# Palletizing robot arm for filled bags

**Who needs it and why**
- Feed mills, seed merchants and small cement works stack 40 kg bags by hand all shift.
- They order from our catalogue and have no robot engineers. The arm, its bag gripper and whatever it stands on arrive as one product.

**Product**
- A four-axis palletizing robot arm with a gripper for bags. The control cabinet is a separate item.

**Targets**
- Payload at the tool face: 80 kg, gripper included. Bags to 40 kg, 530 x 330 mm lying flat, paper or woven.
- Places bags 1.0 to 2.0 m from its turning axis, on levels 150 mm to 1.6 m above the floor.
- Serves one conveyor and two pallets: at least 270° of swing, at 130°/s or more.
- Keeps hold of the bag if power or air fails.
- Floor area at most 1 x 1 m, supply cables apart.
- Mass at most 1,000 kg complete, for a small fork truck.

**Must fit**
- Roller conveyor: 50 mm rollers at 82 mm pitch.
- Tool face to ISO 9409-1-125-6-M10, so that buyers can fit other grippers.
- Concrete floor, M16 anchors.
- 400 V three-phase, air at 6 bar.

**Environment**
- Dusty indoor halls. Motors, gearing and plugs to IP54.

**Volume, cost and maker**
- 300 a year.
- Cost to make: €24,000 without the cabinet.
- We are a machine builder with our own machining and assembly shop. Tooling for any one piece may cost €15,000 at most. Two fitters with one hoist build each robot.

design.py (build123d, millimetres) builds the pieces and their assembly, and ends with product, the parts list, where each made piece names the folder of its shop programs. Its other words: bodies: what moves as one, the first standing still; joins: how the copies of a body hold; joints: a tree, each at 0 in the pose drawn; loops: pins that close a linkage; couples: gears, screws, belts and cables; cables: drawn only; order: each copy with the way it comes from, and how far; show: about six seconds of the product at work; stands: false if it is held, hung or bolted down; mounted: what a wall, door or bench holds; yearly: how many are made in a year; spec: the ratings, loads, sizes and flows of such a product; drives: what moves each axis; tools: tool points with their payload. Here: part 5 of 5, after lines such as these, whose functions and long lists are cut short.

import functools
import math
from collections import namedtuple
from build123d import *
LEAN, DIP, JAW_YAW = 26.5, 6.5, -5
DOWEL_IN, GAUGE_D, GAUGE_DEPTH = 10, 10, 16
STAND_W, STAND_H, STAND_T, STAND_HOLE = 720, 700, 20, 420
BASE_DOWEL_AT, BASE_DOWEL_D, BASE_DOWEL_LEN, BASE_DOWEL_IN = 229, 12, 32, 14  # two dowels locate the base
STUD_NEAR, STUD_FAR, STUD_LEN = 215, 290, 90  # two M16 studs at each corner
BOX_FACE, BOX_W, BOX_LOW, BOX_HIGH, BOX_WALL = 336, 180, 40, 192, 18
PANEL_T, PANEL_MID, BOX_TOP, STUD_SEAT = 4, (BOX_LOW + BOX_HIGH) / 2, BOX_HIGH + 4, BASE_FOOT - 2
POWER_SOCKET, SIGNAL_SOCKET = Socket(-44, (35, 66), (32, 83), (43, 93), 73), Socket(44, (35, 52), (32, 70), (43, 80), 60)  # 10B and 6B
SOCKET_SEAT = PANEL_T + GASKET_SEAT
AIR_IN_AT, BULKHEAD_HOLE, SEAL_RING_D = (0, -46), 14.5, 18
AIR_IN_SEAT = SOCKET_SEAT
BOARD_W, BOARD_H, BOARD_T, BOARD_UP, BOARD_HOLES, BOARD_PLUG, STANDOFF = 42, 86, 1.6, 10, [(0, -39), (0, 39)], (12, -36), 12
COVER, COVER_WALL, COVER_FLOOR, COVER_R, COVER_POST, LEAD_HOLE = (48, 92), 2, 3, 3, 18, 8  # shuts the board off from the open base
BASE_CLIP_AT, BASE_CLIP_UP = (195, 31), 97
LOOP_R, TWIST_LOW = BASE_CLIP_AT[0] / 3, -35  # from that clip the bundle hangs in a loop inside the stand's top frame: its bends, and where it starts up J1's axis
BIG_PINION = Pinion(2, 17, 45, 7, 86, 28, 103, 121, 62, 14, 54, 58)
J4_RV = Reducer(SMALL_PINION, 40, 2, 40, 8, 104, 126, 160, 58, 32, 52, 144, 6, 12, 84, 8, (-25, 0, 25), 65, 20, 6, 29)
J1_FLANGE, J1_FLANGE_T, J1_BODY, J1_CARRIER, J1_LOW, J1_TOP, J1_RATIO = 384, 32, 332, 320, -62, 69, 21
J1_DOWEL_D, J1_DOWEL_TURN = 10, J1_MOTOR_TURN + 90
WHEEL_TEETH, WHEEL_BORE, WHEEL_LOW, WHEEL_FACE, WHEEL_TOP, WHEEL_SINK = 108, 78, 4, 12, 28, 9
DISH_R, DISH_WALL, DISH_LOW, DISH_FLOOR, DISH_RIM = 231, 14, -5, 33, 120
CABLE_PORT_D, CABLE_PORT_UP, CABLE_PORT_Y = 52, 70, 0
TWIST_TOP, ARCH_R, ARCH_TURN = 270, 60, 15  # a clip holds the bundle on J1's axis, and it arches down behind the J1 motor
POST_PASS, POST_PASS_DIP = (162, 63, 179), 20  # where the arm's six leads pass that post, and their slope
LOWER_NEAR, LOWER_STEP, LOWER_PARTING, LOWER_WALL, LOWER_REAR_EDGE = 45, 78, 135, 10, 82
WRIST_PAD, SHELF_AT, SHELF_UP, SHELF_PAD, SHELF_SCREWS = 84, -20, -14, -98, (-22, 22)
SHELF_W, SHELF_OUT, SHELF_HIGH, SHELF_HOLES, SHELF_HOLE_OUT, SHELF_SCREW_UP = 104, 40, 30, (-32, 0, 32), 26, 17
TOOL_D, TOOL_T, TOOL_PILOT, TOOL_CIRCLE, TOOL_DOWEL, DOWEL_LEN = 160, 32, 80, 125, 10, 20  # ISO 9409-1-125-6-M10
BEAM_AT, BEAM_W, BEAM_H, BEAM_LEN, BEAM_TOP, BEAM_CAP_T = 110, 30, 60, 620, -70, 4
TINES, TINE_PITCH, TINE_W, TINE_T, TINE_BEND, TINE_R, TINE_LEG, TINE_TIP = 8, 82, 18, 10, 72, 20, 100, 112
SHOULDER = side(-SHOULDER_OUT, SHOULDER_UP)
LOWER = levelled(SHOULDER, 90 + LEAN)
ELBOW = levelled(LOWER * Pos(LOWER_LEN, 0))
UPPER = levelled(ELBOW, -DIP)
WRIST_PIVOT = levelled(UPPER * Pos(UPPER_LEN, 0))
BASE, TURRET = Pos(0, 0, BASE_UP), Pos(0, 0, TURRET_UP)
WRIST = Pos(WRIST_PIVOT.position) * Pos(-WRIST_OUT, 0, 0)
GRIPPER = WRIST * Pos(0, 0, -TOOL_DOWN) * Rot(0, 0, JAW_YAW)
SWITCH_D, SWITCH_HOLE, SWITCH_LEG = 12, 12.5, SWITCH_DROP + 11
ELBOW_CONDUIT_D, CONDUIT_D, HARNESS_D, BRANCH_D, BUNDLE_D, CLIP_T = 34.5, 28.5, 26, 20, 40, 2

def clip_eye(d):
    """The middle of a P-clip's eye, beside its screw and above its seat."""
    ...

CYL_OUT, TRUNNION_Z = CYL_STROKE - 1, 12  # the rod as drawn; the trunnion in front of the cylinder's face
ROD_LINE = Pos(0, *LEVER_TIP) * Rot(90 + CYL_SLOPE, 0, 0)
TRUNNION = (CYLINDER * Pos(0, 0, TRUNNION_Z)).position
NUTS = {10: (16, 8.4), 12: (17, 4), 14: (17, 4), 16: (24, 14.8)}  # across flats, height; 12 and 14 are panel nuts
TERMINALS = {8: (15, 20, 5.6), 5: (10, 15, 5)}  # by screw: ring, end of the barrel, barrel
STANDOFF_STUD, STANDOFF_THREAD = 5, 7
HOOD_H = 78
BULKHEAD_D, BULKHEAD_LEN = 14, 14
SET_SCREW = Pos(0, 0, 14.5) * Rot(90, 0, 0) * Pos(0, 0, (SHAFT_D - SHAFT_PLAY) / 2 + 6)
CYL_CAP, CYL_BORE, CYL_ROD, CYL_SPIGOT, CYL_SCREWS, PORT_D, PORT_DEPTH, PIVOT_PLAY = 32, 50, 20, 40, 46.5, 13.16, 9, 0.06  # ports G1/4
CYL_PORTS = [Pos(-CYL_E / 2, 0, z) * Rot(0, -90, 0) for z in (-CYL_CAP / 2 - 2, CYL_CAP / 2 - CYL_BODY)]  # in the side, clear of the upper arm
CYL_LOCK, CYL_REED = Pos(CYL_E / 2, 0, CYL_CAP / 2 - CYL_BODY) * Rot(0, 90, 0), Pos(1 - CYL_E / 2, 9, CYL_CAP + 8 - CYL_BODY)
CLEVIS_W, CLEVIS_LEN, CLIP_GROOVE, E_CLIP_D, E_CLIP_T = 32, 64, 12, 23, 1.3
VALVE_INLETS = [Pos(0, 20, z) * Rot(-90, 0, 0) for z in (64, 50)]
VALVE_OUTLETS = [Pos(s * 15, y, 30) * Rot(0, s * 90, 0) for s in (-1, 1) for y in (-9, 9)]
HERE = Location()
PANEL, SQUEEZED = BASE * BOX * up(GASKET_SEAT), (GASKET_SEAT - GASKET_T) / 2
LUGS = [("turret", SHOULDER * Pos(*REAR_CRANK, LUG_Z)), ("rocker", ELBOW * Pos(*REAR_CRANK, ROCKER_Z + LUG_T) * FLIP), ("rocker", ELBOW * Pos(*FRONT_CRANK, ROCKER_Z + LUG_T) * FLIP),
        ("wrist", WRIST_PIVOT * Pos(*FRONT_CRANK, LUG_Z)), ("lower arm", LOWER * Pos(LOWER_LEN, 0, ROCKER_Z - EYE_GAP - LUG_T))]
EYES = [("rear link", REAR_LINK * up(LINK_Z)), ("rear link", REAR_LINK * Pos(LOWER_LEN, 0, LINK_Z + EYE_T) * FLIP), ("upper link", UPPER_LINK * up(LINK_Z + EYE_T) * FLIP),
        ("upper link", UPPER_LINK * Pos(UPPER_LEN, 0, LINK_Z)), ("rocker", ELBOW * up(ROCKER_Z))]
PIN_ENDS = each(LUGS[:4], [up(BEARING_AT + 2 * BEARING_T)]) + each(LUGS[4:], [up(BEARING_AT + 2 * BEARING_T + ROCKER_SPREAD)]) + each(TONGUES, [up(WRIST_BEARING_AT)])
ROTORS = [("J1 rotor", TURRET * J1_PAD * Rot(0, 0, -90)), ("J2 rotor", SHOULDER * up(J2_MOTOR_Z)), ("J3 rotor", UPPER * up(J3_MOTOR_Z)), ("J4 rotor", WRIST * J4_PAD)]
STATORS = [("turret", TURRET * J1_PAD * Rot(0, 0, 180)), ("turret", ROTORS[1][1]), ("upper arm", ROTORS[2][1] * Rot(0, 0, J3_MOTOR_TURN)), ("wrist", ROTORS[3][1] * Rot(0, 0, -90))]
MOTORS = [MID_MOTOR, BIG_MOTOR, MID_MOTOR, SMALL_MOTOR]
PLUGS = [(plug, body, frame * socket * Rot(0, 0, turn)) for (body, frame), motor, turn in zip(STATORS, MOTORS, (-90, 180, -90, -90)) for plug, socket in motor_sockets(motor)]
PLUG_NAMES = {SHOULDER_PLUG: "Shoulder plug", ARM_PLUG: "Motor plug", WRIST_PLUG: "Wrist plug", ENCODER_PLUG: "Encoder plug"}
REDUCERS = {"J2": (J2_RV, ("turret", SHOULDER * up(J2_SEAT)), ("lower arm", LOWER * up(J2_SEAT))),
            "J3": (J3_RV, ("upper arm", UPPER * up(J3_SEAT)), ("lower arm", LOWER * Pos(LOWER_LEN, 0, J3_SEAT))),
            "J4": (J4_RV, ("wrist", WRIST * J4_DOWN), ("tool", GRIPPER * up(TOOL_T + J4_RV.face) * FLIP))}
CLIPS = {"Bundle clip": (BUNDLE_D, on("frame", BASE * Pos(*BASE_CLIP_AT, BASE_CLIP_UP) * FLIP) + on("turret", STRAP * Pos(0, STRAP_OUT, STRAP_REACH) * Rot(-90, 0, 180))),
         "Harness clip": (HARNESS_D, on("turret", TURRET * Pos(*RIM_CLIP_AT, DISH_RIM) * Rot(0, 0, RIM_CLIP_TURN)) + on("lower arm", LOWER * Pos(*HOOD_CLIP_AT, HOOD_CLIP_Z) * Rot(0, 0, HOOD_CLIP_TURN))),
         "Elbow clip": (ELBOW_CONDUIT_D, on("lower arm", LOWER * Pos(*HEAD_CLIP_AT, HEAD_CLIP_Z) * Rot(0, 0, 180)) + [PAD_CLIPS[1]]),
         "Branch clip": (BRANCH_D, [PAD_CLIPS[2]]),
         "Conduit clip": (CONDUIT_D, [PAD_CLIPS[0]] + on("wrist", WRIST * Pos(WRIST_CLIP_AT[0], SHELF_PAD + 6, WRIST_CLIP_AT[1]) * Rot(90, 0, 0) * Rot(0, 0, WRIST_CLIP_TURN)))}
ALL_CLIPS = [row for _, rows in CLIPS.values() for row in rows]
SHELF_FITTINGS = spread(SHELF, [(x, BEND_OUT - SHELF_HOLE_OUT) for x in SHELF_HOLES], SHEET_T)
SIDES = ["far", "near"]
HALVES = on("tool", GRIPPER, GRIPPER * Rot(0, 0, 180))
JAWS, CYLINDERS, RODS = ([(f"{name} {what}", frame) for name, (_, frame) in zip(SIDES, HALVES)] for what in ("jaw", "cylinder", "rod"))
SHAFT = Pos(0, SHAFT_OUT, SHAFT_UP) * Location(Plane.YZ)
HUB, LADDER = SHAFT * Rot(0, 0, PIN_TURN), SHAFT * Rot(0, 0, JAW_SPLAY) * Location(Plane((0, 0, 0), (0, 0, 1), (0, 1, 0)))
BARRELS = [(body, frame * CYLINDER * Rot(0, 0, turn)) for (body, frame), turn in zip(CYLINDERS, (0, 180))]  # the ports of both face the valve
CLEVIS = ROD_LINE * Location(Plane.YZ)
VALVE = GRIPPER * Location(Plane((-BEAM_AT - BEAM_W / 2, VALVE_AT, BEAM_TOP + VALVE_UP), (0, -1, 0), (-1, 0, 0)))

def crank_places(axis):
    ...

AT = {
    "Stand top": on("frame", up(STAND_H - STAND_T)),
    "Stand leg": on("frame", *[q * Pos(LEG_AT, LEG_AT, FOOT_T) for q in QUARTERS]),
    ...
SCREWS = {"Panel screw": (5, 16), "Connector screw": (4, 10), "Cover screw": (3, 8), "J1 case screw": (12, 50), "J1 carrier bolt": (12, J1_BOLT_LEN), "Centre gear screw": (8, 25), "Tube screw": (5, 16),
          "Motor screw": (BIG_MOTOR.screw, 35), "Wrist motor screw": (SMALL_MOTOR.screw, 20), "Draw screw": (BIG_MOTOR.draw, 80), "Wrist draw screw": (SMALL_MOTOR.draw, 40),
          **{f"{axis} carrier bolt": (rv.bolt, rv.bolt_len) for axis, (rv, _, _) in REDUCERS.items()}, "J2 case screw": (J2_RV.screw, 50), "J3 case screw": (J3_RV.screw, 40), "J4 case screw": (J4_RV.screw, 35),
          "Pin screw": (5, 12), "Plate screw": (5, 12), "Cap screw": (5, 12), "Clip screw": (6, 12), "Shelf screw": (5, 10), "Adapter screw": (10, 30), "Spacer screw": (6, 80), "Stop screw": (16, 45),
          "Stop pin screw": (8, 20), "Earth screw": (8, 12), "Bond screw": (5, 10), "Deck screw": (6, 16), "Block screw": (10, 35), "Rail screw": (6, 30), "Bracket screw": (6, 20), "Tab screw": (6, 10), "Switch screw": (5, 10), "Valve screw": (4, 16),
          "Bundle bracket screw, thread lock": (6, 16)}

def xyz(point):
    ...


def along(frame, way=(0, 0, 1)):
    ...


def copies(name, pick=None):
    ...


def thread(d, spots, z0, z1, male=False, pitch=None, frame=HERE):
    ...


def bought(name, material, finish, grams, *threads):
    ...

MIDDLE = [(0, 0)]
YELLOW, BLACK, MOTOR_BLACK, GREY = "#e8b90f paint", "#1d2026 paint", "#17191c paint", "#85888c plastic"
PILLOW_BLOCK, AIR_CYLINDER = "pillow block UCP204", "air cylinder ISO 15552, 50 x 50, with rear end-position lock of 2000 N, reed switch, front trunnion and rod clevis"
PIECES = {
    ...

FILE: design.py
    "Base connector": bought("heavy-duty connector 10B, IP65, modular, with hood and gland", "aluminium", "#6c7076 paint", 380),
    "Signal gasket": bought("flange gasket for a 6B connector housing", "rubber NBR", "black rubber", 3),
    "Signal connector": bought("heavy-duty connector 6B, IP65, modular, 50 signal poles, with hood and gland", "aluminium", "#6c7076 paint", 320),
    "Bulkhead seal": bought("flat rubber washer 14 x 18 x 2", "rubber NBR", "black rubber", 1),
    "Air bulkhead": bought("push-in bulkhead union 8 mm, M14 x 1", "brass", "nickel", 32, thread(BULKHEAD_D, MIDDLE, 0, -BULKHEAD_LEN, True, 1)),
    "Gripper socket": bought("M12 panel feed-through, 8 poles, 24 V 2 A, with its plug", "brass", "nickel", 45, thread(BULKHEAD_D, MIDDLE, 0, -BULKHEAD_LEN, True, 1)),
    "Bulkhead nut": bought("panel nut M14 x 1", "brass", "nickel", 4, thread(BULKHEAD_D, MIDDLE, 0, NUTS[BULKHEAD_D][1], False, 1)),
    **{name: bought(f"hexagon standoff M3 x {height}, male and female", "brass", "brass", grams, thread(3, MIDDLE, 0, -STANDOFF_STUD, True), thread(3, MIDDLE, height, height - STANDOFF_THREAD))
       for name, height, grams in (("Standoff", STANDOFF, 2), ("Cover post", COVER_POST, 3))},
    "Lead grommet": bought("push-in membrane grommet for a 3 mm lead, hole 8", "rubber EPDM", "black rubber", 0.5),
    **{name: bought(f"conduit clamp {d} mm with a long foot for M6, rubber-lined steel", "steel", "zinc steel", round(0.65 * d)) for name, (d, _) in CLIPS.items()},
    "Beam cap": bought("end cap for profile 30 x 60", "PA6", "#33373f plastic", 8),
    "Pillow block": bought(PILLOW_BLOCK, "cast iron", "#2c5a34 paint", 530),
    "Pillow block ring": bought(PILLOW_BLOCK, "steel", "steel", 120, thread(6, MIDDLE, -2, -6, frame=SET_SCREW)),
    "Cylinder": bought(AIR_CYLINDER, "aluminium", "aluminium", 1600, *[thread(PORT_D, MIDDLE, 0, -PORT_DEPTH, False, 1.337, port) for port in CYL_PORTS]),
    "Cylinder rod": bought(AIR_CYLINDER, "steel", "chrome", 800),
    "Flow control": bought("one-way flow control G1/4, 6 mm push-in", "brass", "nickel", 32, thread(PORT_D, MIDDLE, 0, -8, True, 1.337)),
    "Trunnion bush": bought("plain bearing bush 16 x 18 x 15, PTFE-lined bronze", "bronze", "bronze", 6),
    "Clevis pin": bought("clevis pin 16 x 37 with groove", "steel", "zinc steel", 65),
    "Solenoid valve": bought("5/2 solenoid valve 24 V 2 W, spring return, on a sub-base with inlet check valve and four sensor inputs", "aluminium", "#3a3d42 paint", 210),
    "Jaw switch": bought("inductive proximity switch M12, 24 V, 8 mm on all metals, with its front nut", "brass", "nickel", 25, thread(SWITCH_D, MIDDLE, 0, -20, True, 1)),
    "Switch nut": bought("panel nut M12 x 1", "brass", "nickel", 4, thread(SWITCH_D, MIDDLE, 0, NUTS[SWITCH_D][1], False, 1)),
    **{name: {"bought": standard, "finish": "blackened steel"} for name, standard in (("Stud", f"ROD M16x{STUD_LEN}"), ("Stud washer", "ISO7089 M16"), ("Stud nut", "ISO4032 M16"), ("Stud lock nut", "ISO4032 M16"))},
    **{name: {"bought": standard} for name, standard in (("End screw", "ISO7380 M8x16"), ("Adapter dowel", f"ISO2338 {TOOL_DOWEL}x{DOWEL_LEN}"), ("Block washer", "ISO7089 M10"),
                                                         ("Base dowel", f"ISO2338 {BASE_DOWEL_D}x{BASE_DOWEL_LEN}"), ("Carrier dowel", f"ISO2338 {J1_DOWEL_D}x{2 * DOWEL_IN}"), ("Wrist dowel", f"ISO2338 {J4_RV.dowel}x{2 * DOWEL_IN}"),
                                                         ("Block nut", "ISO4032 M10"), ("Cover washer", "NYLON M3"), ("Ring set screw", "ISO4026 M6x6"), ("Clevis clip", f"DIN6799 {CLIP_GROOVE}"))},
    **{name: {"bought": f"ISO4762 M{size}x{length}", "finish": YELLOW if name in ("Pin screw", "Plate screw", "Cap screw") else "blackened steel" if name[0] == "J" or "otor" in name or name == "Stop screw" else "zinc steel"}
       for name, (size, length) in SCREWS.items()},
}

BODIES = {"frame": []}
for piece_name, rows in AT.items():
    for copy_name, (body_name, _) in zip(copies(piece_name), rows):
        BODIES.setdefault(body_name, []).append(copy_name)


def pairs(first, second, kind, rows):
    return [[f"{first}-{a + 1}", f"{second}-{b + 1}", kind] for a, b in rows]

JOINS = [  # the stand is MIG-welded, the ladders TIG-welded
    *pairs("Stand leg", "Stand foot", "weld", [(k, k) for k in range(4)]),
    *pairs("Stand rail", "Stand leg", "weld", [(k, (k + end) % 4) for k in range(8) for end in (0, 1)]),
    *pairs("Stand top", "Stand rail", "weld", [(0, k) for k in range(4)]),
    *pairs("Stand top", "Stand leg", "weld", [(0, k) for k in range(4)]),
    *pairs("Stand pad", "Stand top", "weld", [(k, 0) for k in range(4)]),
    *pairs("Tine", "Ladder rail", "weld", [(k, 2 * (k // TINES) + rail) for k in range(2 * TINES) for rail in (0, 1)]),
    *pairs("Bag stop", "Tine", "weld", [(0, 0), (1, TINES - 1), (2, TINES), (3, 2 * TINES - 1)]),
    *pairs("Cross pin", "Jaw shaft", "press", [(k, k // 2) for k in range(4)]),
    *pairs("Lever pin", "Jaw shaft", "press", [(0, 0), (1, 1)]),
    *[[dowel, holder, "press"] for dowel, holder in zip(  # m6 in H7, a light drive fit; the blind holes keep them if it lets go
        copies("Adapter dowel") + copies("Base dowel") + copies("Carrier dowel") + copies("Wrist dowel"), ["Adapter plate-1", "Stand pad-3", "Stand pad-1", "J1 reducer carrier-1", "Turret-1", "Upper arm-1", "Wrist-1"])],
    ["Centring ring-1", "Adapter plate-1", "press"], ["Stop sleeve-1", "Stop bush-1", "press"], ["Stop pin pad-1", "Stop pin-1", "press"],
    *pairs("Trunnion bush", "Trunnion bracket", "press", [(k, k) for k in range(4)]),
    *pairs("Beam cap", "Beam", "press", [(k, k // 2) for k in range(4)]),
    *pairs("Clevis clip", "Clevis pin", "snap", [(0, 0), (1, 1)]),
    *[[seal, seat_in, "press"] for seal, seat_in in zip(copies("Pivot seal") + copies("Rocker seal") + copies("Wrist seal") + copies("Input seal") + ["Wrist input seal-1", "Tube seal-1"],
                                                      ["Rear link-1", "Rear link-1", "Upper link-1", "Upper link-1", "Rocker-1", "Wrist-1", "Wrist-1", "Turret-1", "Turret-1", "Upper arm-1", "Wrist-1", "J1 reducer carrier-1"])],
    ["Tube bearing outer-1", "Centre gear-1", "press"], ["Port grommet-1", "Turret-1", "press"], ["Pinion bearing-1", "Turret-1", "press"], ["Tube liner-1", "Cable tube-1", "press"], ["Lead grommet-1", "Battery cover-1", "press"],
]


# ================================================================ motion
def hinge(name, fixed, moves, frame, way=1, **more):
    return {"name": name, "type": "hinge", "on": fixed, "moves": moves, "at": xyz(frame.position), "axis": along(frame, (0, 0, way)), **more}


def loop(first, second, frame):
    return {"between": [first, second], "at": xyz(frame.position), "axis": along(frame)}


ROD_SHUT = CYL_OUT + 0.05  # the piston meets the rear cap
# The controller ties J2 to J3: the upper arm stays between 22 above level, 18 short of the upper link's dead point, and 113 below, clear of the J4 motor.
# J2's range reaches the one limit and J3's the other; J4 turns all the way with the upper arm at its highest.
JOINTS = [
    hinge("J1", "frame", "turret", TURRET, range=[-160, 160]),
    hinge("J2", "turret", "lower arm", SHOULDER, -1, range=[LEAN - 40, LEAN + 80]),  # 40 back to 80 forward of upright
    hinge("J3", "lower arm", "upper arm", ELBOW, range=[LEAN + DIP - 55, LEAN + DIP + 50], after={"J2": 55}),  # 35 to 140 between the arms
    hinge("wrist pivot", "upper arm", "wrist", WRIST_PIVOT),
    hinge("J4", "wrist", "tool", GRIPPER, range=[-360 - JAW_YAW, 360 - JAW_YAW], after={"J2": 30, "J3": 58.5}),
    hinge("rocker pivot", "lower arm", "rocker", EYES[4][1]),
    hinge("rear link pivot", "turret", "rear link", EYES[0][1]),
    hinge("upper link pivot", "rocker", "upper link", EYES[2][1]),
    hinge("centre gear", "turret", "centre gear", TURRET),
    *[hinge(body, fixed, body, frame) for (body, frame), (fixed, _) in zip(ROTORS, STATORS)],
    *[hinge(body, carrier[0], body, frame) for axis, (_, carrier, _) in REDUCERS.items() for body, frame in crank_places(axis)],
    *[hinge(body, "tool", body, frame * SHAFT) for body, frame in JAWS],
    *[hinge(body, "tool", body, frame * Pos(TRUNNION) * Location(Plane.YZ)) for body, frame in CYLINDERS],
    *[{**hinge(body, cylinder, body, frame * ROD_LINE, range=[-ROD_SHUT, 0]), "type": "slide"} for (body, frame), (cylinder, _) in zip(RODS, CYLINDERS)],
]
LOOPS = [loop("rear link", "rocker", EYES[1][1]), loop("upper link", "wrist", EYES[3][1]), *[loop(rod, jaw, frame * CLEVIS) for (rod, frame), (jaw, _) in zip(RODS, JAWS)]]
COUPLES = [
    {"follows": "centre gear", "drive": "J1", "ratio": -J1_RATIO, "between": ["J1 reducer hub-1", "J1 reducer carrier-1"], "unit": True},
    {"follows": "J1 rotor", "drive": "centre gear", "ratio": WHEEL_TEETH / BIG_PINION.teeth, "between": ["Input gear-1", "Centre gear-1"]},
]
for axis, gear, output in (("J2", "Input gear-2", "case"), ("J3", "Input gear-3", "carrier"), ("J4", "Wrist input gear-1", "case")):
    unit = REDUCERS[axis][0]
    COUPLES += [{"follows": f"{axis} crank 1", "drive": axis, "ratio": -unit.pins, "between": [f"{axis} reducer crank-1", f"{axis} reducer {output}-1"], "unit": True},
                {"follows": f"{axis} rotor", "drive": f"{axis} crank 1", "ratio": -unit.teeth / unit.pinion.teeth, "between": [gear, f"{axis} reducer crank-1"]},
                *[{"follows": f"{axis} crank {k}", "drive": f"{axis} rotor", "ratio": -unit.pinion.teeth / unit.teeth, "between": [f"{axis} reducer crank-{k}", gear]} for k in range(2, unit.cranks + 1)]]
# rated: the motor's torque through the gearing at 80 %, or the reducer's rating if that is less
# At full reach, with gripper and bag at 80 kg together, J2 holds 3500 N m and J3 1300; the rest of the peak speeds them up, and tilts J1's bearing with 11200.
DRIVES = [
    {"joint": "J1", "by": ["Arm motor housing-1", "Arm motor rotor-1"], "rated": 2340, "peak": 4900, "speed": 148, "brake": True},
    {"joint": "J2", "by": ["Shoulder motor housing-1", "Shoulder motor rotor-1"], "rated": 4350, "peak": 10500, "speed": 148, "brake": True},
    {"joint": "J3", "by": ["Arm motor housing-2", "Arm motor rotor-2"], "rated": 2000, "peak": 5000, "speed": 148, "brake": True},
    {"joint": "J4", "by": ["Wrist motor housing-1", "Wrist motor rotor-1"], "rated": 165, "peak": 410, "speed": 299, "brake": True},
    *[{"joint": rod, "by": [f"Cylinder-{k + 1}", f"Cylinder rod-{k + 1}"], "rated": 990, "peak": 1170, "speed": 200} for k, (rod, _) in enumerate(RODS)],  # at 6 bar: pulling the jaw shut, pushing it open
]


# ================================================================ order of assembly
def put(name, travel, pick=None, way=(0, 0, 1), also=()):
    """Copies that come in along an axis of their own."""
    return {"put": copies(name, pick) + list(also), "from": along(AT[name][pick[0] if pick else 0][1], way), "travel": travel}


def group(name, steps, way, travel):
    return [{"group": name, "steps": steps}, {"put": [f"@{name}"], "from": list(way), "travel": travel}]


def lay(*names):
    return {"put": list(names)}


def share(k, count):
    return range(k * count, (k + 1) * count)


BACK, SIDEWAYS = (0, 0, -1), (0, 1, 0)
ABOVE, BELOW, NEAR, FAR, FRONT, REAR = (0, 0, 1), BACK, (0, -1, 0), SIDEWAYS, (-1, 0, 0), (1, 0, 0)


def motor_steps(k, name, n):
    """The seal, the motor with its input gear, its screws and its plugs."""
    pre, m = ("Wrist ", 0) if k == 3 else ("", k)
    named = lambda word: (pre + word).capitalize()
    unit = [f"{name} motor {part}-{n}" for part in ("housing", "rotor", "brake", "encoder", "cover")]
    bench = [lay(*unit), put(named("input gear"), 80, [m]), put(named("draw screw"), 100, [m]), put(PLUG_NAMES[MOTORS[k].plug], 40, [n - 1]), put("Encoder plug", 40, [k])]
    return [put(named("input seal"), 250, [m], BACK), *group(f"J{k + 1} motor", bench, along(ROTORS[k][1], BACK), 400), put(named("motor screw"), 300, share(m, 4))]


def reducer_steps(axis):
    bench = [lay(*[name for part in ("carrier", "case", "crank") for name in copies(f"{axis} reducer {part}")]), put(f"{axis} carrier O-ring", 10, way=BACK), put(f"{axis} case O-ring", 10)]
    dowel = put("Wrist dowel", 150) if axis == "J4" else put("Carrier dowel", 150, [1 + list(REDUCERS).index(axis)])
    return [dowel, *group(f"{axis} reducer", bench, along(REDUCERS[axis][1][1]), 300), put(f"{axis} carrier bolt", 300)]


def clip_steps(name, k):
    return [put(name, 100, [k]), put("Clip screw", 100, [ALL_CLIPS.index(AT[name][k])])]


def beam_steps(k):
    nuts = [{"put": [name], "from": along(HALVES[k][1], SIDEWAYS), "travel": BEAM_LEN} for name in copies("Slot nut", share(k, 7))]
    return group(f"{SIDES[k]} beam", [lay(f"Beam-{k + 1}"), *nuts, *[put("Beam cap", 20, [n]) for n in share(k, 2)]], BELOW, 30)


def pin_steps(k):
    bench = [lay((copies("Pivot pin") + copies("Rocker pin"))[k]), put("Pin O-ring", 80, [k]), put("Pin plate", 20, [k], BACK), put("Pin screw", 20, share(k, 6))]
    return [*group(f"pin {k + 1}", bench, along(LUGS[k][1], BACK), 140), put("Plate screw", 100, share(k, 6))]


def bearing(n, way):
    return {"put": [f"Bearing cup-{n + 1}", f"Bearing cone-{n + 1}"], "from": way, "travel": 100}


def clamp_steps(k, rings):
    return [*[bearing(n, along(PIN_ENDS[k][1])) for n in rings], put("End washer", 100, [k]), put("End screw", 100, [k])]


def eye_steps(k):
    return [*clamp_steps(k, share(k, 2)), put("Bearing shim", 100, [k]), put("Bearing cap", 100, [k]), put("Cap screw", 100, share(k, 6))]


def cheek_steps(k):
    return [put("Seal sleeve", 100, [k]), put("Wrist seal", 100, [k]), *clamp_steps(5 + k, [10 + k]), put("Bearing shim", 100, [4 + k]), put("Wrist cap", 100, [k]), put("Cap screw", 100, share(5 + k, 6))]


def rocker_steps():
    """The inner bearing and its seal go in on the bench; the shim between the cones sets the preload."""
    return [*group("rocker", [lay("Rocker-1"), bearing(8, list(NEAR)), put("Rocker seal", 20, way=BACK)], FAR, 100), put("Cone spacer", 100), put("Cone shim", 100),
            *clamp_steps(4, [9]), put("Bearing cap", 100, [4]), put("Cap screw", 100, share(4, 6))]


def half_steps(k):
    """A deck with its cylinder, stops and switch, and the jaw under it."""
    cylinder = [lay(f"Cylinder-{k + 1}", f"Cylinder rod-{k + 1}"), put("Flow control", 30, share(k, 2)),
                *[put(name, 40, [2 * k + n], way) for name in ("Trunnion bracket", "Trunnion bush") for n, way in enumerate((BACK, ABOVE))]]
    deck = [lay(f"Deck plate-{k + 1}"), *group(f"{SIDES[k]} cylinder", cylinder, ABOVE, 100), put("Bracket screw", 40, share(k, 4)), put("Buffer tab", 60, share(k, 2), BACK), put("Tab screw", 30, share(k, 2)),
            put("Jaw buffer", 30, share(k, 2)), put("Switch bracket", 100, [k]), put("Switch screw", 100, share(k, 2)), put("Jaw switch", 100, [k]), put("Switch nut", 100, [k])]
    ladder = [lay(*copies("Ladder rail", share(k, 2))), put("Tine", 150, share(k, TINES), (0, -1, 0)), put("Bag stop", 150, share(k, 2), (0, -1, 0))]
    jaw = [lay(f"Jaw shaft-{k + 1}"), put("Jaw lever", 220, [k]), put("Lever pin", 60, [k]),
           *[put("Pillow block", 100, [n], also=[f"Pillow block ring-{n + 1}"]) for n in share(k, 2)], *[put("Ring set screw", 40, [n]) for n in share(k, 2)],
           put("Swing arm", 40, [2 * k], BACK), put("Swing arm", 40, [2 * k + 1]), put("Cross pin", 60, share(k, 2), BACK)]
    clevis_pin = {"put": [f"Clevis pin-{k + 1}"], "path": [along(HALVES[k][1], move) for move in ((-45, 0, 0), (0, 60, 200))]}
    return [*group(f"{SIDES[k]} deck", deck, BELOW, 200), put("Deck screw", 100, share(k, 4)), *group(f"{SIDES[k]} jaw", jaw, BELOW, 200),
            put("Block screw", 100, share(k, 4)), put("Block washer", 100, share(k, 4)), put("Block nut", 100, share(k, 4)), clevis_pin, put("Clevis clip", 60, [k], SIDEWAYS),
            *group(f"{SIDES[k]} ladder", ladder, along(HALVES[k][1] * LADDER, BACK), 200), put("Rail screw", 60, share(k, 4))]


ORDER = [
    lay(*copies("Stand foot")), put("Stand leg", 100), *[{"put": copies("Stand rail", (k, k + 2)), "from": list(ABOVE), "travel": STAND_H} for k in (4, 5, 0, 1)],
    put("Stand top", 50), put("Stand pad", 50), put("Stud", 50), put("Base dowel", 50),
    *group("base", [lay("Base-1"), put("Stop pin", 100), put("Stop pin screw", 100), put("Stop pin pad", 50), *clip_steps("Bundle clip", 0)], ABOVE, 150),
    put("Stud washer", 200), put("Stud nut", 200), put("Stud lock nut", 200),
    put("Panel gasket", 100), *group("panel", [lay("Connector panel-1"), put("Connector gasket", 40), put("Base connector", 40), put("Signal gasket", 40), put("Signal connector", 40), put("Connector screw", 100),
                                              put("Bulkhead seal", 40), put("Air bulkhead", 100, [0]), put("Bulkhead nut", 40, [0]),
                                              put("Standoff", 40), put("Cover gasket", 40), put("Battery board", 30), put("Cover post", 40), put("Battery cover", 60), put("Lead grommet", 20), put("Cover washer", 20), put("Cover screw", 20)], REAR, 100), put("Panel screw", 100),
    *[put(f"Earth {part}", 30) for part in ("washer", "terminal", "screw")], *[put(f"Bond {part}", 30, [k]) for k in (0, 1) for part in ("washer", "terminal", "screw")],
    put("J1 reducer case", 150, also=["J1 reducer carrier-1", "J1 reducer hub-1"]), put("J1 case screw", 100), put("J1 carrier O-ring", 20), put("Tube seal", 200, way=BACK), put("Carrier dowel", 30, [0]),
    put("Centre gear", 50), put("Centre gear screw", 50), put("Tube bearing outer", 50, also=["Tube bearing inner-1"]), put("Turret", 100), put("J1 carrier bolt", 200),
    *group("tube", [lay("Cable tube-1"), put("Tube O-ring", 200, way=BACK), put("Tube liner", 30, way=BACK)], ABOVE, 600), put("Tube screw", 400),
    *[put("Shoulder buffer", 40, [k]) for k in (0, 1)], put("Port grommet", 30), *clip_steps("Harness clip", 0), put("Pinion bearing", 250, way=BACK),
    put("Grease plug", 400, [0, 1]), put("Grease plug", 200, [2, 3]), *motor_steps(0, "Arm", 1),
    *reducer_steps("J2"), *group("lower arm", [lay("Lower arm-1"), *pin_steps(4), put("Stop bush", 60), put("Stop sleeve", 60), put("Stop screw", 100), put("Grease plug", 150, [4, 5])], FAR, 400),
    put("J2 case screw", 300), {"put": ["Harness clip-2"], "from": along(LOWER, FRONT), "travel": 60}, clip_steps("Harness clip", 1)[1], *motor_steps(1, "Shoulder", 1),
    *group("upper arm", [lay("Upper arm-1"), *reducer_steps("J3"), put("Grease plug", 60, [6]), *clip_steps("Elbow clip", 1), *clip_steps("Branch clip", 0), *clip_steps("Conduit clip", 0)], NEAR, 300),
    put("J3 case screw", 200), *clip_steps("Elbow clip", 0), *motor_steps(2, "Arm", 2), *rocker_steps(),
    *group("rear link", [lay("Rear link-1"), *[put("Pivot seal", 20, [k], BACK) for k in (0, 1)]], REAR, 600), *pin_steps(0), *eye_steps(0), *pin_steps(1), *eye_steps(1),
    *group("wrist", [lay("Wrist-1"), *reducer_steps("J4"), put("Tool flange", 50, way=BACK), put("J4 case screw", 50), put("Grease plug", 300, [7, 8]), put("Wrist shelf", 60, way=(0, -1, 0)), put("Shelf screw", 60),
                     put("Air bulkhead", 60, [1, 2]), put("Gripper socket", 60), put("Bulkhead nut", 60, range(1, 4)), *clip_steps("Conduit clip", 1)], FRONT, 200),
    put("Wrist shaft", 200, way=BACK), *cheek_steps(0), *cheek_steps(1),
    *group("upper link", [lay("Upper link-1"), *[put("Pivot seal", 20, [k], BACK) for k in (2, 3)]], ABOVE, 300), *pin_steps(2), *eye_steps(2), *pin_steps(3), *eye_steps(3), *motor_steps(3, "Wrist", 1),
    *group("bundle bracket", [lay("Bundle bracket-1"), *clip_steps("Bundle clip", 1)], FAR, 250), put("Bundle bracket screw, thread lock", 100),
    *group("gripper", [lay("Adapter plate-1"), put("Adapter dowel", 40, way=BACK), put("Centring ring", 30), put("Spacer block", 30, way=BACK), *beam_steps(0), *beam_steps(1), put("Spacer washer", 30), put("Spacer screw", 100),
                       put("Solenoid valve", 30), put("Valve screw", 100), *half_steps(0), *half_steps(1)], BELOW, 150), put("Adapter screw", 400),
]


# ================================================================ cables and air lines
# Supplies, from the cabinet, which is left out; it holds a breaker for each, its stop circuit takes the torque off all four drives and lets the brakes fall in, and safety-rated monitoring trips that circuit when J2 or J3 is too fast for the way left to its stop:
#   400 V three-phase, a drive for each motor: J1 and J3 12 A (30 A peak), J2 17 A (40 A peak), J4 3 A (9 A peak); power connector, then the power leads
#   protective earth: a core in each power lead to its motor's housing, a lead of its own to the screw on the base, and a bond from there to the connector panel
#   24 V 4 A for the four brakes, a switched pair in each power lead; the thermal protectors report through the encoder leads
#   5 V 1 A for the four encoders, and 3.6 V from the fused battery board while the cabinet is off; signal connector, then the encoder leads
#   24 V 2 A for the gripper's valve, the two switches for the open jaws and the two reed switches for the shut ones; signal connector, arm signal lead, gripper socket
#   air at 6 bar: base bulkhead, arm air line, wrist bulkhead, valve; the second wrist bulkhead vents the valve
#   without current the valve shuts the jaws, and the cylinders' locks keep them shut until air opens them; the arm moves a bag only when both reed switches report
def via(body, frame, *points):
    return [(body, (frame * Pos(point)).position, None) for point in points]


def heading(body, frame, point, way):
    """A point that the cable passes in a set direction."""
    return [(body, (frame * Pos(point)).position, Vector(along(frame, way)).normalized())]


def cable(d, finish, *runs):
    points = [point for run in runs for point in run]
    ways = [way or ((points[min(k + 1, len(points) - 1)][1] - at).normalized() + (at - points[max(k - 1, 0)][1]).normalized()).normalized() for k, (_, at, way) in enumerate(points)]
    return {"d": d, "finish": finish, "through": [[body, xyz(at), xyz(way)] for (body, at, _), way in zip(points, ways)]}


def into_plug(k):
    plug, body, frame = PLUGS[k]
    return heading(body, frame, (plug.out, 0, plug.up), FRONT)


def in_clip(name, k, way, aside=0, above=0, past=0):
    y, z = clip_eye(CLIPS[name][0])
    return heading(*AT[name][k], (way * past, y + aside, z + above), (way, 0, 0))


def round_bend(body, frame, radius, start, end):
    """Points on an upright arc about the frame's Y; the angles run from +X toward +Z."""
    way = 1 if end > start else -1
    return [point for turn in range(start, end + way, 45 * way) for point in heading(body, frame * Rot(0, -turn, 0), (radius, 0, 0), (0, 0, way))]


def up_the_tube(start, x, y):
    """From the back of the panel through the base's clip, down in a loop, straight up through the tube to the turret's clip, and over in an arch."""
    clip_up = BASE_CLIP_UP - clip_eye(BUNDLE_D)[1]
    inward, aside, _ = Vector(x, y).rotate(Axis.Z, -ARCH_TURN)
    return (heading("frame", PANEL, start, BACK) + in_clip("Bundle clip", 0, -1, -y, -x, -24 - x)
            + round_bend("frame", BASE * Pos(BASE_CLIP_AT[0], y, clip_up - LOOP_R), LOOP_R + x, 90, 180)
            + round_bend("frame", BASE * Pos(LOOP_R, y, TWIST_LOW), LOOP_R - x, 0, -180)
            + round_bend("turret", TURRET * Rot(0, 0, ARCH_TURN) * Pos(ARCH_R, aside, TWIST_TOP), ARCH_R - inward, 180, 0))


TORSION_CABLE, TORSION_HOSE = "robot cable for torsion, PUR sheath, rated +-360 deg/m", "polyurethane air tube for robots, rated +-360 deg/m"


def j1_lead(d, finish, start, lane, *runs, kind=TORSION_CABLE):
    """A lead that J1 twists. A rubber wrap packs the bundle tight in its two clips; between them it lies greased and loose, with no tie or sleeve."""
    return {"name": kind, **cable(d, finish, up_the_tube(start, *lane), *runs)}


def down_from_the_arch(x, y):
    return heading("turret", TURRET, (x, y, CABLE_PORT_UP + 80), BELOW)


def out_at_the_rear(y):
    return heading("turret", TURRET, (DISH_R - 26, y, CABLE_PORT_UP), REAR) + heading("turret", TURRET, (DISH_R + 4, y, CABLE_PORT_UP), REAR)


def round_the_post(aside, above):
    return heading("turret", TURRET * Pos(POST_PASS) * Rot(0, POST_PASS_DIP, 0), (0, -aside, above), REAR)


def into_the_sleeve(aside=0, above=0):
    return in_clip("Harness clip", 0, -1, aside, above, -30)


def wrist_loop(k, wide):
    """From under the wrist's shelf in a U, and then in a wide loop to the valve: 900 long, where a whole turn of J4 takes 820."""
    x = SHELF_AT + SHELF_HOLES[k]
    return (heading("wrist", SHELF_FITTINGS[k], (0, 0, -BULKHEAD_LEN - 4), BELOW) + heading("wrist", WRIST, (x - 36, -206, -96), (-1, -3, 0)) + heading("wrist", WRIST, (-116 + 10 * k, -300, -30), ABOVE)
            + via("wrist", WRIST, (-100 + 10 * k, -278, 52), (-118, -198, 120 + wide), (-202 - wide, -104, 112 + wide)) + via("tool", WRIST, (-256 - wide, -46, 12), (-226 - wide, -28, -76)))


def to_the_shelf(k, height):
    return CONDUIT_END + heading("wrist", SHELF_FITTINGS[k], (36 - SHELF_HOLES[k] / 2, 4, 100), FRONT) + heading("wrist", SHELF_FITTINGS[k], (0, 0, height), BELOW)


def power_in(y):
    return POWER_SOCKET.at, y, -20


def signal_in(y):
    return SIGNAL_SOCKET.at, y, -20


def terminal_end(name, k, size, way):
    _, end, barrel = TERMINALS[size]
    return heading(*AT[name][k], (end, 0, barrel / 2), way)


AIR_IN = (*AIR_IN_AT, AIR_IN_SEAT - BULKHEAD_LEN - 4)
DARK, CLEAR, BLUE, GREEN_YELLOW = "#2b2c28 plastic", "#d5dadb plastic", "#3b7fb8 plastic", "#8a9a2a plastic"
CONDUIT_MOUTH, ELBOW_BREAKOUT, CONDUIT_END = in_clip("Elbow clip", 0, -1), in_clip("Elbow clip", 1, -1), heading("wrist", WRIST, (53, -108, 46), ABOVE)
CABLES = [
    # from the cabinet: power, signals, air, earth; then the panel's bond and the battery's lead
    *[cable(d, GREY, heading("frame", PANEL, (y, z, out), ABOVE), heading("frame", HERE, (BOX_FACE + reach, y, STAND_H - 60 + z), BELOW), heading("frame", HERE, (BOX_FACE + reach, y, 200), BELOW),
            heading("frame", HERE, (BOX_FACE + reach + 190, y, d / 2), REAR))
      for d, y, z, out, reach in ((24, POWER_SOCKET.at, 0, SOCKET_SEAT + HOOD_H, 230), (18, SIGNAL_SOCKET.at, 0, SOCKET_SEAT + HOOD_H, 290), (8, *AIR_IN_AT, AIR_IN_SEAT + 18, 170))],
    cable(5, GREEN_YELLOW, terminal_end("Earth terminal", 0, 8, REAR), heading("frame", BASE, (BOX_FACE, 160, BOX_TOP - 10), REAR), heading("frame", HERE, (BOX_FACE + 110, 160, STAND_H), BELOW),
          heading("frame", HERE, (BOX_FACE + 110, 160, 200), BELOW), heading("frame", HERE, (BOX_FACE + 300, 160, 2.5), REAR)),
    cable(4, GREEN_YELLOW, terminal_end("Bond terminal", 0, 5, REAR), heading("frame", BASE, (BOX_FACE - 4, 114, BOX_TOP - 9), (3, 0, -4)), terminal_end("Bond terminal", 1, 5, FRONT)),
    cable(3, DARK, heading(*AT["Battery board"][0], (*BOARD_PLUG, BOARD_T + 7), ABOVE), heading(*AT["Lead grommet"][0], (0, 0, 4), ABOVE),
          heading("frame", PANEL, (26, 38, -56), (1, -1, 0)), heading("frame", PANEL, (SIGNAL_SOCKET.at - 6, 22, -20), ABOVE)),
    # J1 and J2: power with brake, encoder; those of J2 hang outside the stop pin and above the earth screws, which they pass as J1 turns
    j1_lead(12, DARK, power_in(-26), (-12.5, -1.5), heading("turret", TURRET, (162, -16, 166), (1, -5, 0)), into_plug(0)),
    j1_lead(7, DARK, signal_in(-8), (-5.5, 5), down_from_the_arch(138, 14), out_at_the_rear(-16), via("turret", TURRET, (272, -30, 100), (240, -46, 158), (175, -48, 205)), into_plug(1)),
    j1_lead(18, GREY, power_in(-11), (0, -10), down_from_the_arch(112, 20), out_at_the_rear(0), via("turret", TURRET, (290, -26, 45), (275, -97, -8), (175, -215, -17), (22, -280, -10), (-90, -306, 66)), into_plug(2)),
    j1_lead(7, DARK, signal_in(-16), (-12, 8.5), down_from_the_arch(144, 38), out_at_the_rear(16), via("turret", TURRET, (298, -16, 56), (284, -104, 4), (180, -222, -4), (26, -288, 4), (-86, -326, 90)), into_plug(3)),
    # up the arm: power for J3 and J4, their encoders, the gripper's signals, air
    *[j1_lead(d, DARK, start, lane, round_the_post(*in_sleeve), into_the_sleeve(*in_sleeve), kind=TORSION_HOSE if start == AIR_IN else TORSION_CABLE) for d, start, lane, in_sleeve in (
        (12, power_in(12), (12.5, -1.5), (6, -3.5)), (8, power_in(2), (2.5, 3.5), (4.5, 7)), (7, signal_in(16), (11, 9), (-3, -8.5)),
        (6, signal_in(8), (6.5, 14.5), (-8.5, -4)), (6, signal_in(0), (2, 10.5), (-3, 0)), (8, AIR_IN, (-5, 13), (-4.5, 7)))],
    # in their sleeve round the lower arm's foot in a loop, in at its hood and out at its head; in conduit from there
    cable(HARNESS_D, DARK, into_the_sleeve(), in_clip("Harness clip", 0, -1), heading("turret", TURRET, (110, 242, 108), (-4, 1, -2)),
          heading("lower arm", LOWER, (-112, -12, 202), (9, -7, -5)), in_clip("Harness clip", 1, 1), heading("lower arm", LOWER, (52, -172.5, 118), REAR),
          via("lower arm", LOWER, (240, -140, LOWER_PARTING), (450, -85, LOWER_PARTING), (700, -25, LOWER_PARTING)), heading("lower arm", LOWER, (880, -12, LOWER_PARTING), (5, -1, 0)),
          heading("lower arm", LOWER, (1046, -90, 124), REAR), CONDUIT_MOUTH),
    cable(ELBOW_CONDUIT_D, GREY, CONDUIT_MOUTH, via("lower arm", LOWER, (1166, -66, 124)), via("upper arm", UPPER, (-172, 124, 126), (-186, 274, 130), (70, 246, 70), (150, 182, -16)), ELBOW_BREAKOUT),
    cable(CONDUIT_D, GREY, ELBOW_BREAKOUT, via("upper arm", UPPER, (390, 36, -86), (534, 18, -81), (691, 8, -77), (830, 14, -74)), in_clip("Conduit clip", 0, -1),
          via("upper arm", UPPER, (1030, -8, -84), (1090, -66, -100)), heading("wrist", WRIST, (150, -112, -96), FRONT), in_clip("Conduit clip", 1, 1), CONDUIT_END),
    *[cable(d, GREY, heading("upper arm", UPPER, (232, 124, -92), (-3, 1, 0)), in_clip("Branch clip", 0, -1, aside), via("upper arm", UPPER, (14, 128 + aside, -108), (-50 - out, 116 - out, -140)), into_plug(k))
      for d, k, aside, out in ((12, 4, -3.5, 8), (7, 5, 6, 0))],
    *[cable(d, GREY, CONDUIT_END, into_plug(k)) for d, k in ((8, 6), (6, 7))],
    cable(8, CLEAR, to_the_shelf(0, 18)), cable(6, BLUE, to_the_shelf(2, 40)),
    # the gripper: air in and out, valve and switches, both sides of each piston
    *[cable(8, CLEAR, wrist_loop(k, 8 - 10 * k), heading("tool", VALVE * VALVE_INLETS[k], (0, 0, 0), BACK)) for k in (0, 1)],
    cable(5, DARK, wrist_loop(2, -12), heading("tool", VALVE, (0, 14, 30), (0, -1, 0))),
    *[cable(4, DARK, heading(*AT["Jaw switch"][k], (0, 0, -26), BACK), via("tool", GRIPPER, *way), heading("tool", VALVE, (5 * s, -15, 58), FAR))
      for k, s, way in ((0, -1, [(-80, 90, -200), (-130, 10, -165)]), (1, 1, [(66, -110, -205), (-20, -62, -190), (-130, -46, -160)]))],
    *[cable(3, DARK, heading(body, frame * CYL_REED, (-2, 0, 28), (-1, 0, 2)), via("tool", GRIPPER, (-90, s * 250, -58), (-150, s * 150, -60)), heading("tool", VALVE, (-10 * s, 0, 58), (s, 0, 0))) for (body, frame), s in zip(BARRELS, (1, -1))],
    *[cable(6, CLEAR, heading("tool", VALVE * VALVE_OUTLETS[k], (0, 0, 0), ABOVE), via("tool", GRIPPER, (-140, s * 150, -44 + 8 * (k % 2)), (-84, s * (232 + 40 * (k % 2)), -24 - 22 * (k % 2))),
            heading(*AT["Flow control"][k], (22, 0, 11), FRONT)) for k, s in enumerate((1, 1, -1, -1))],
]

product = {
    "name": "Four-axis bag palletizing robot with fork gripper",
    "yearly": 300,
    "pieces": PIECES,
    "bodies": BODIES,
    "joins": JOINS,
    "joints": JOINTS,
    "loops": LOOPS,
    "couples": COUPLES,
    "drives": DRIVES,
    "tools": [{"on": "Tool flange-1", "at": xyz(GRIPPER.position), "payload_kg": 80}],  # the flange's rating; the gripper takes 33 kg of it, and bags to 40 kg
    "cables": CABLES,
    "order": ORDER,
    "show": [{"move": {"J2": 32, "J3": 4}, "seconds": 1}, {"move": {"near rod": -ROD_SHUT, "far rod": -ROD_SHUT}, "seconds": 0.5}, {"move": {"J2": 18, "J3": 22}, "seconds": 0.7},
             {"move": {"J1": 90, "J2": 62, "J3": 42, "J4": -85}, "seconds": 1.4}, {"move": {"J2": 72, "J3": 36}, "seconds": 0.6}, {"move": {"near rod": 0, "far rod": 0}, "seconds": 0.5},
             {"move": {"J1": 0, "J2": 0, "J3": 0, "J4": 0}, "seconds": 1.5}],
    "stands": False,
    "mounted": copies("Stand foot"),  # by two M16 floor anchors each, inside a fenced cell
    # IP54 is that of motors, gearing, pivots, plugs and battery cover; base and arms are open, drained castings
    "spec": {"grams": 890000, "volts": 400, "ip": 54},
}
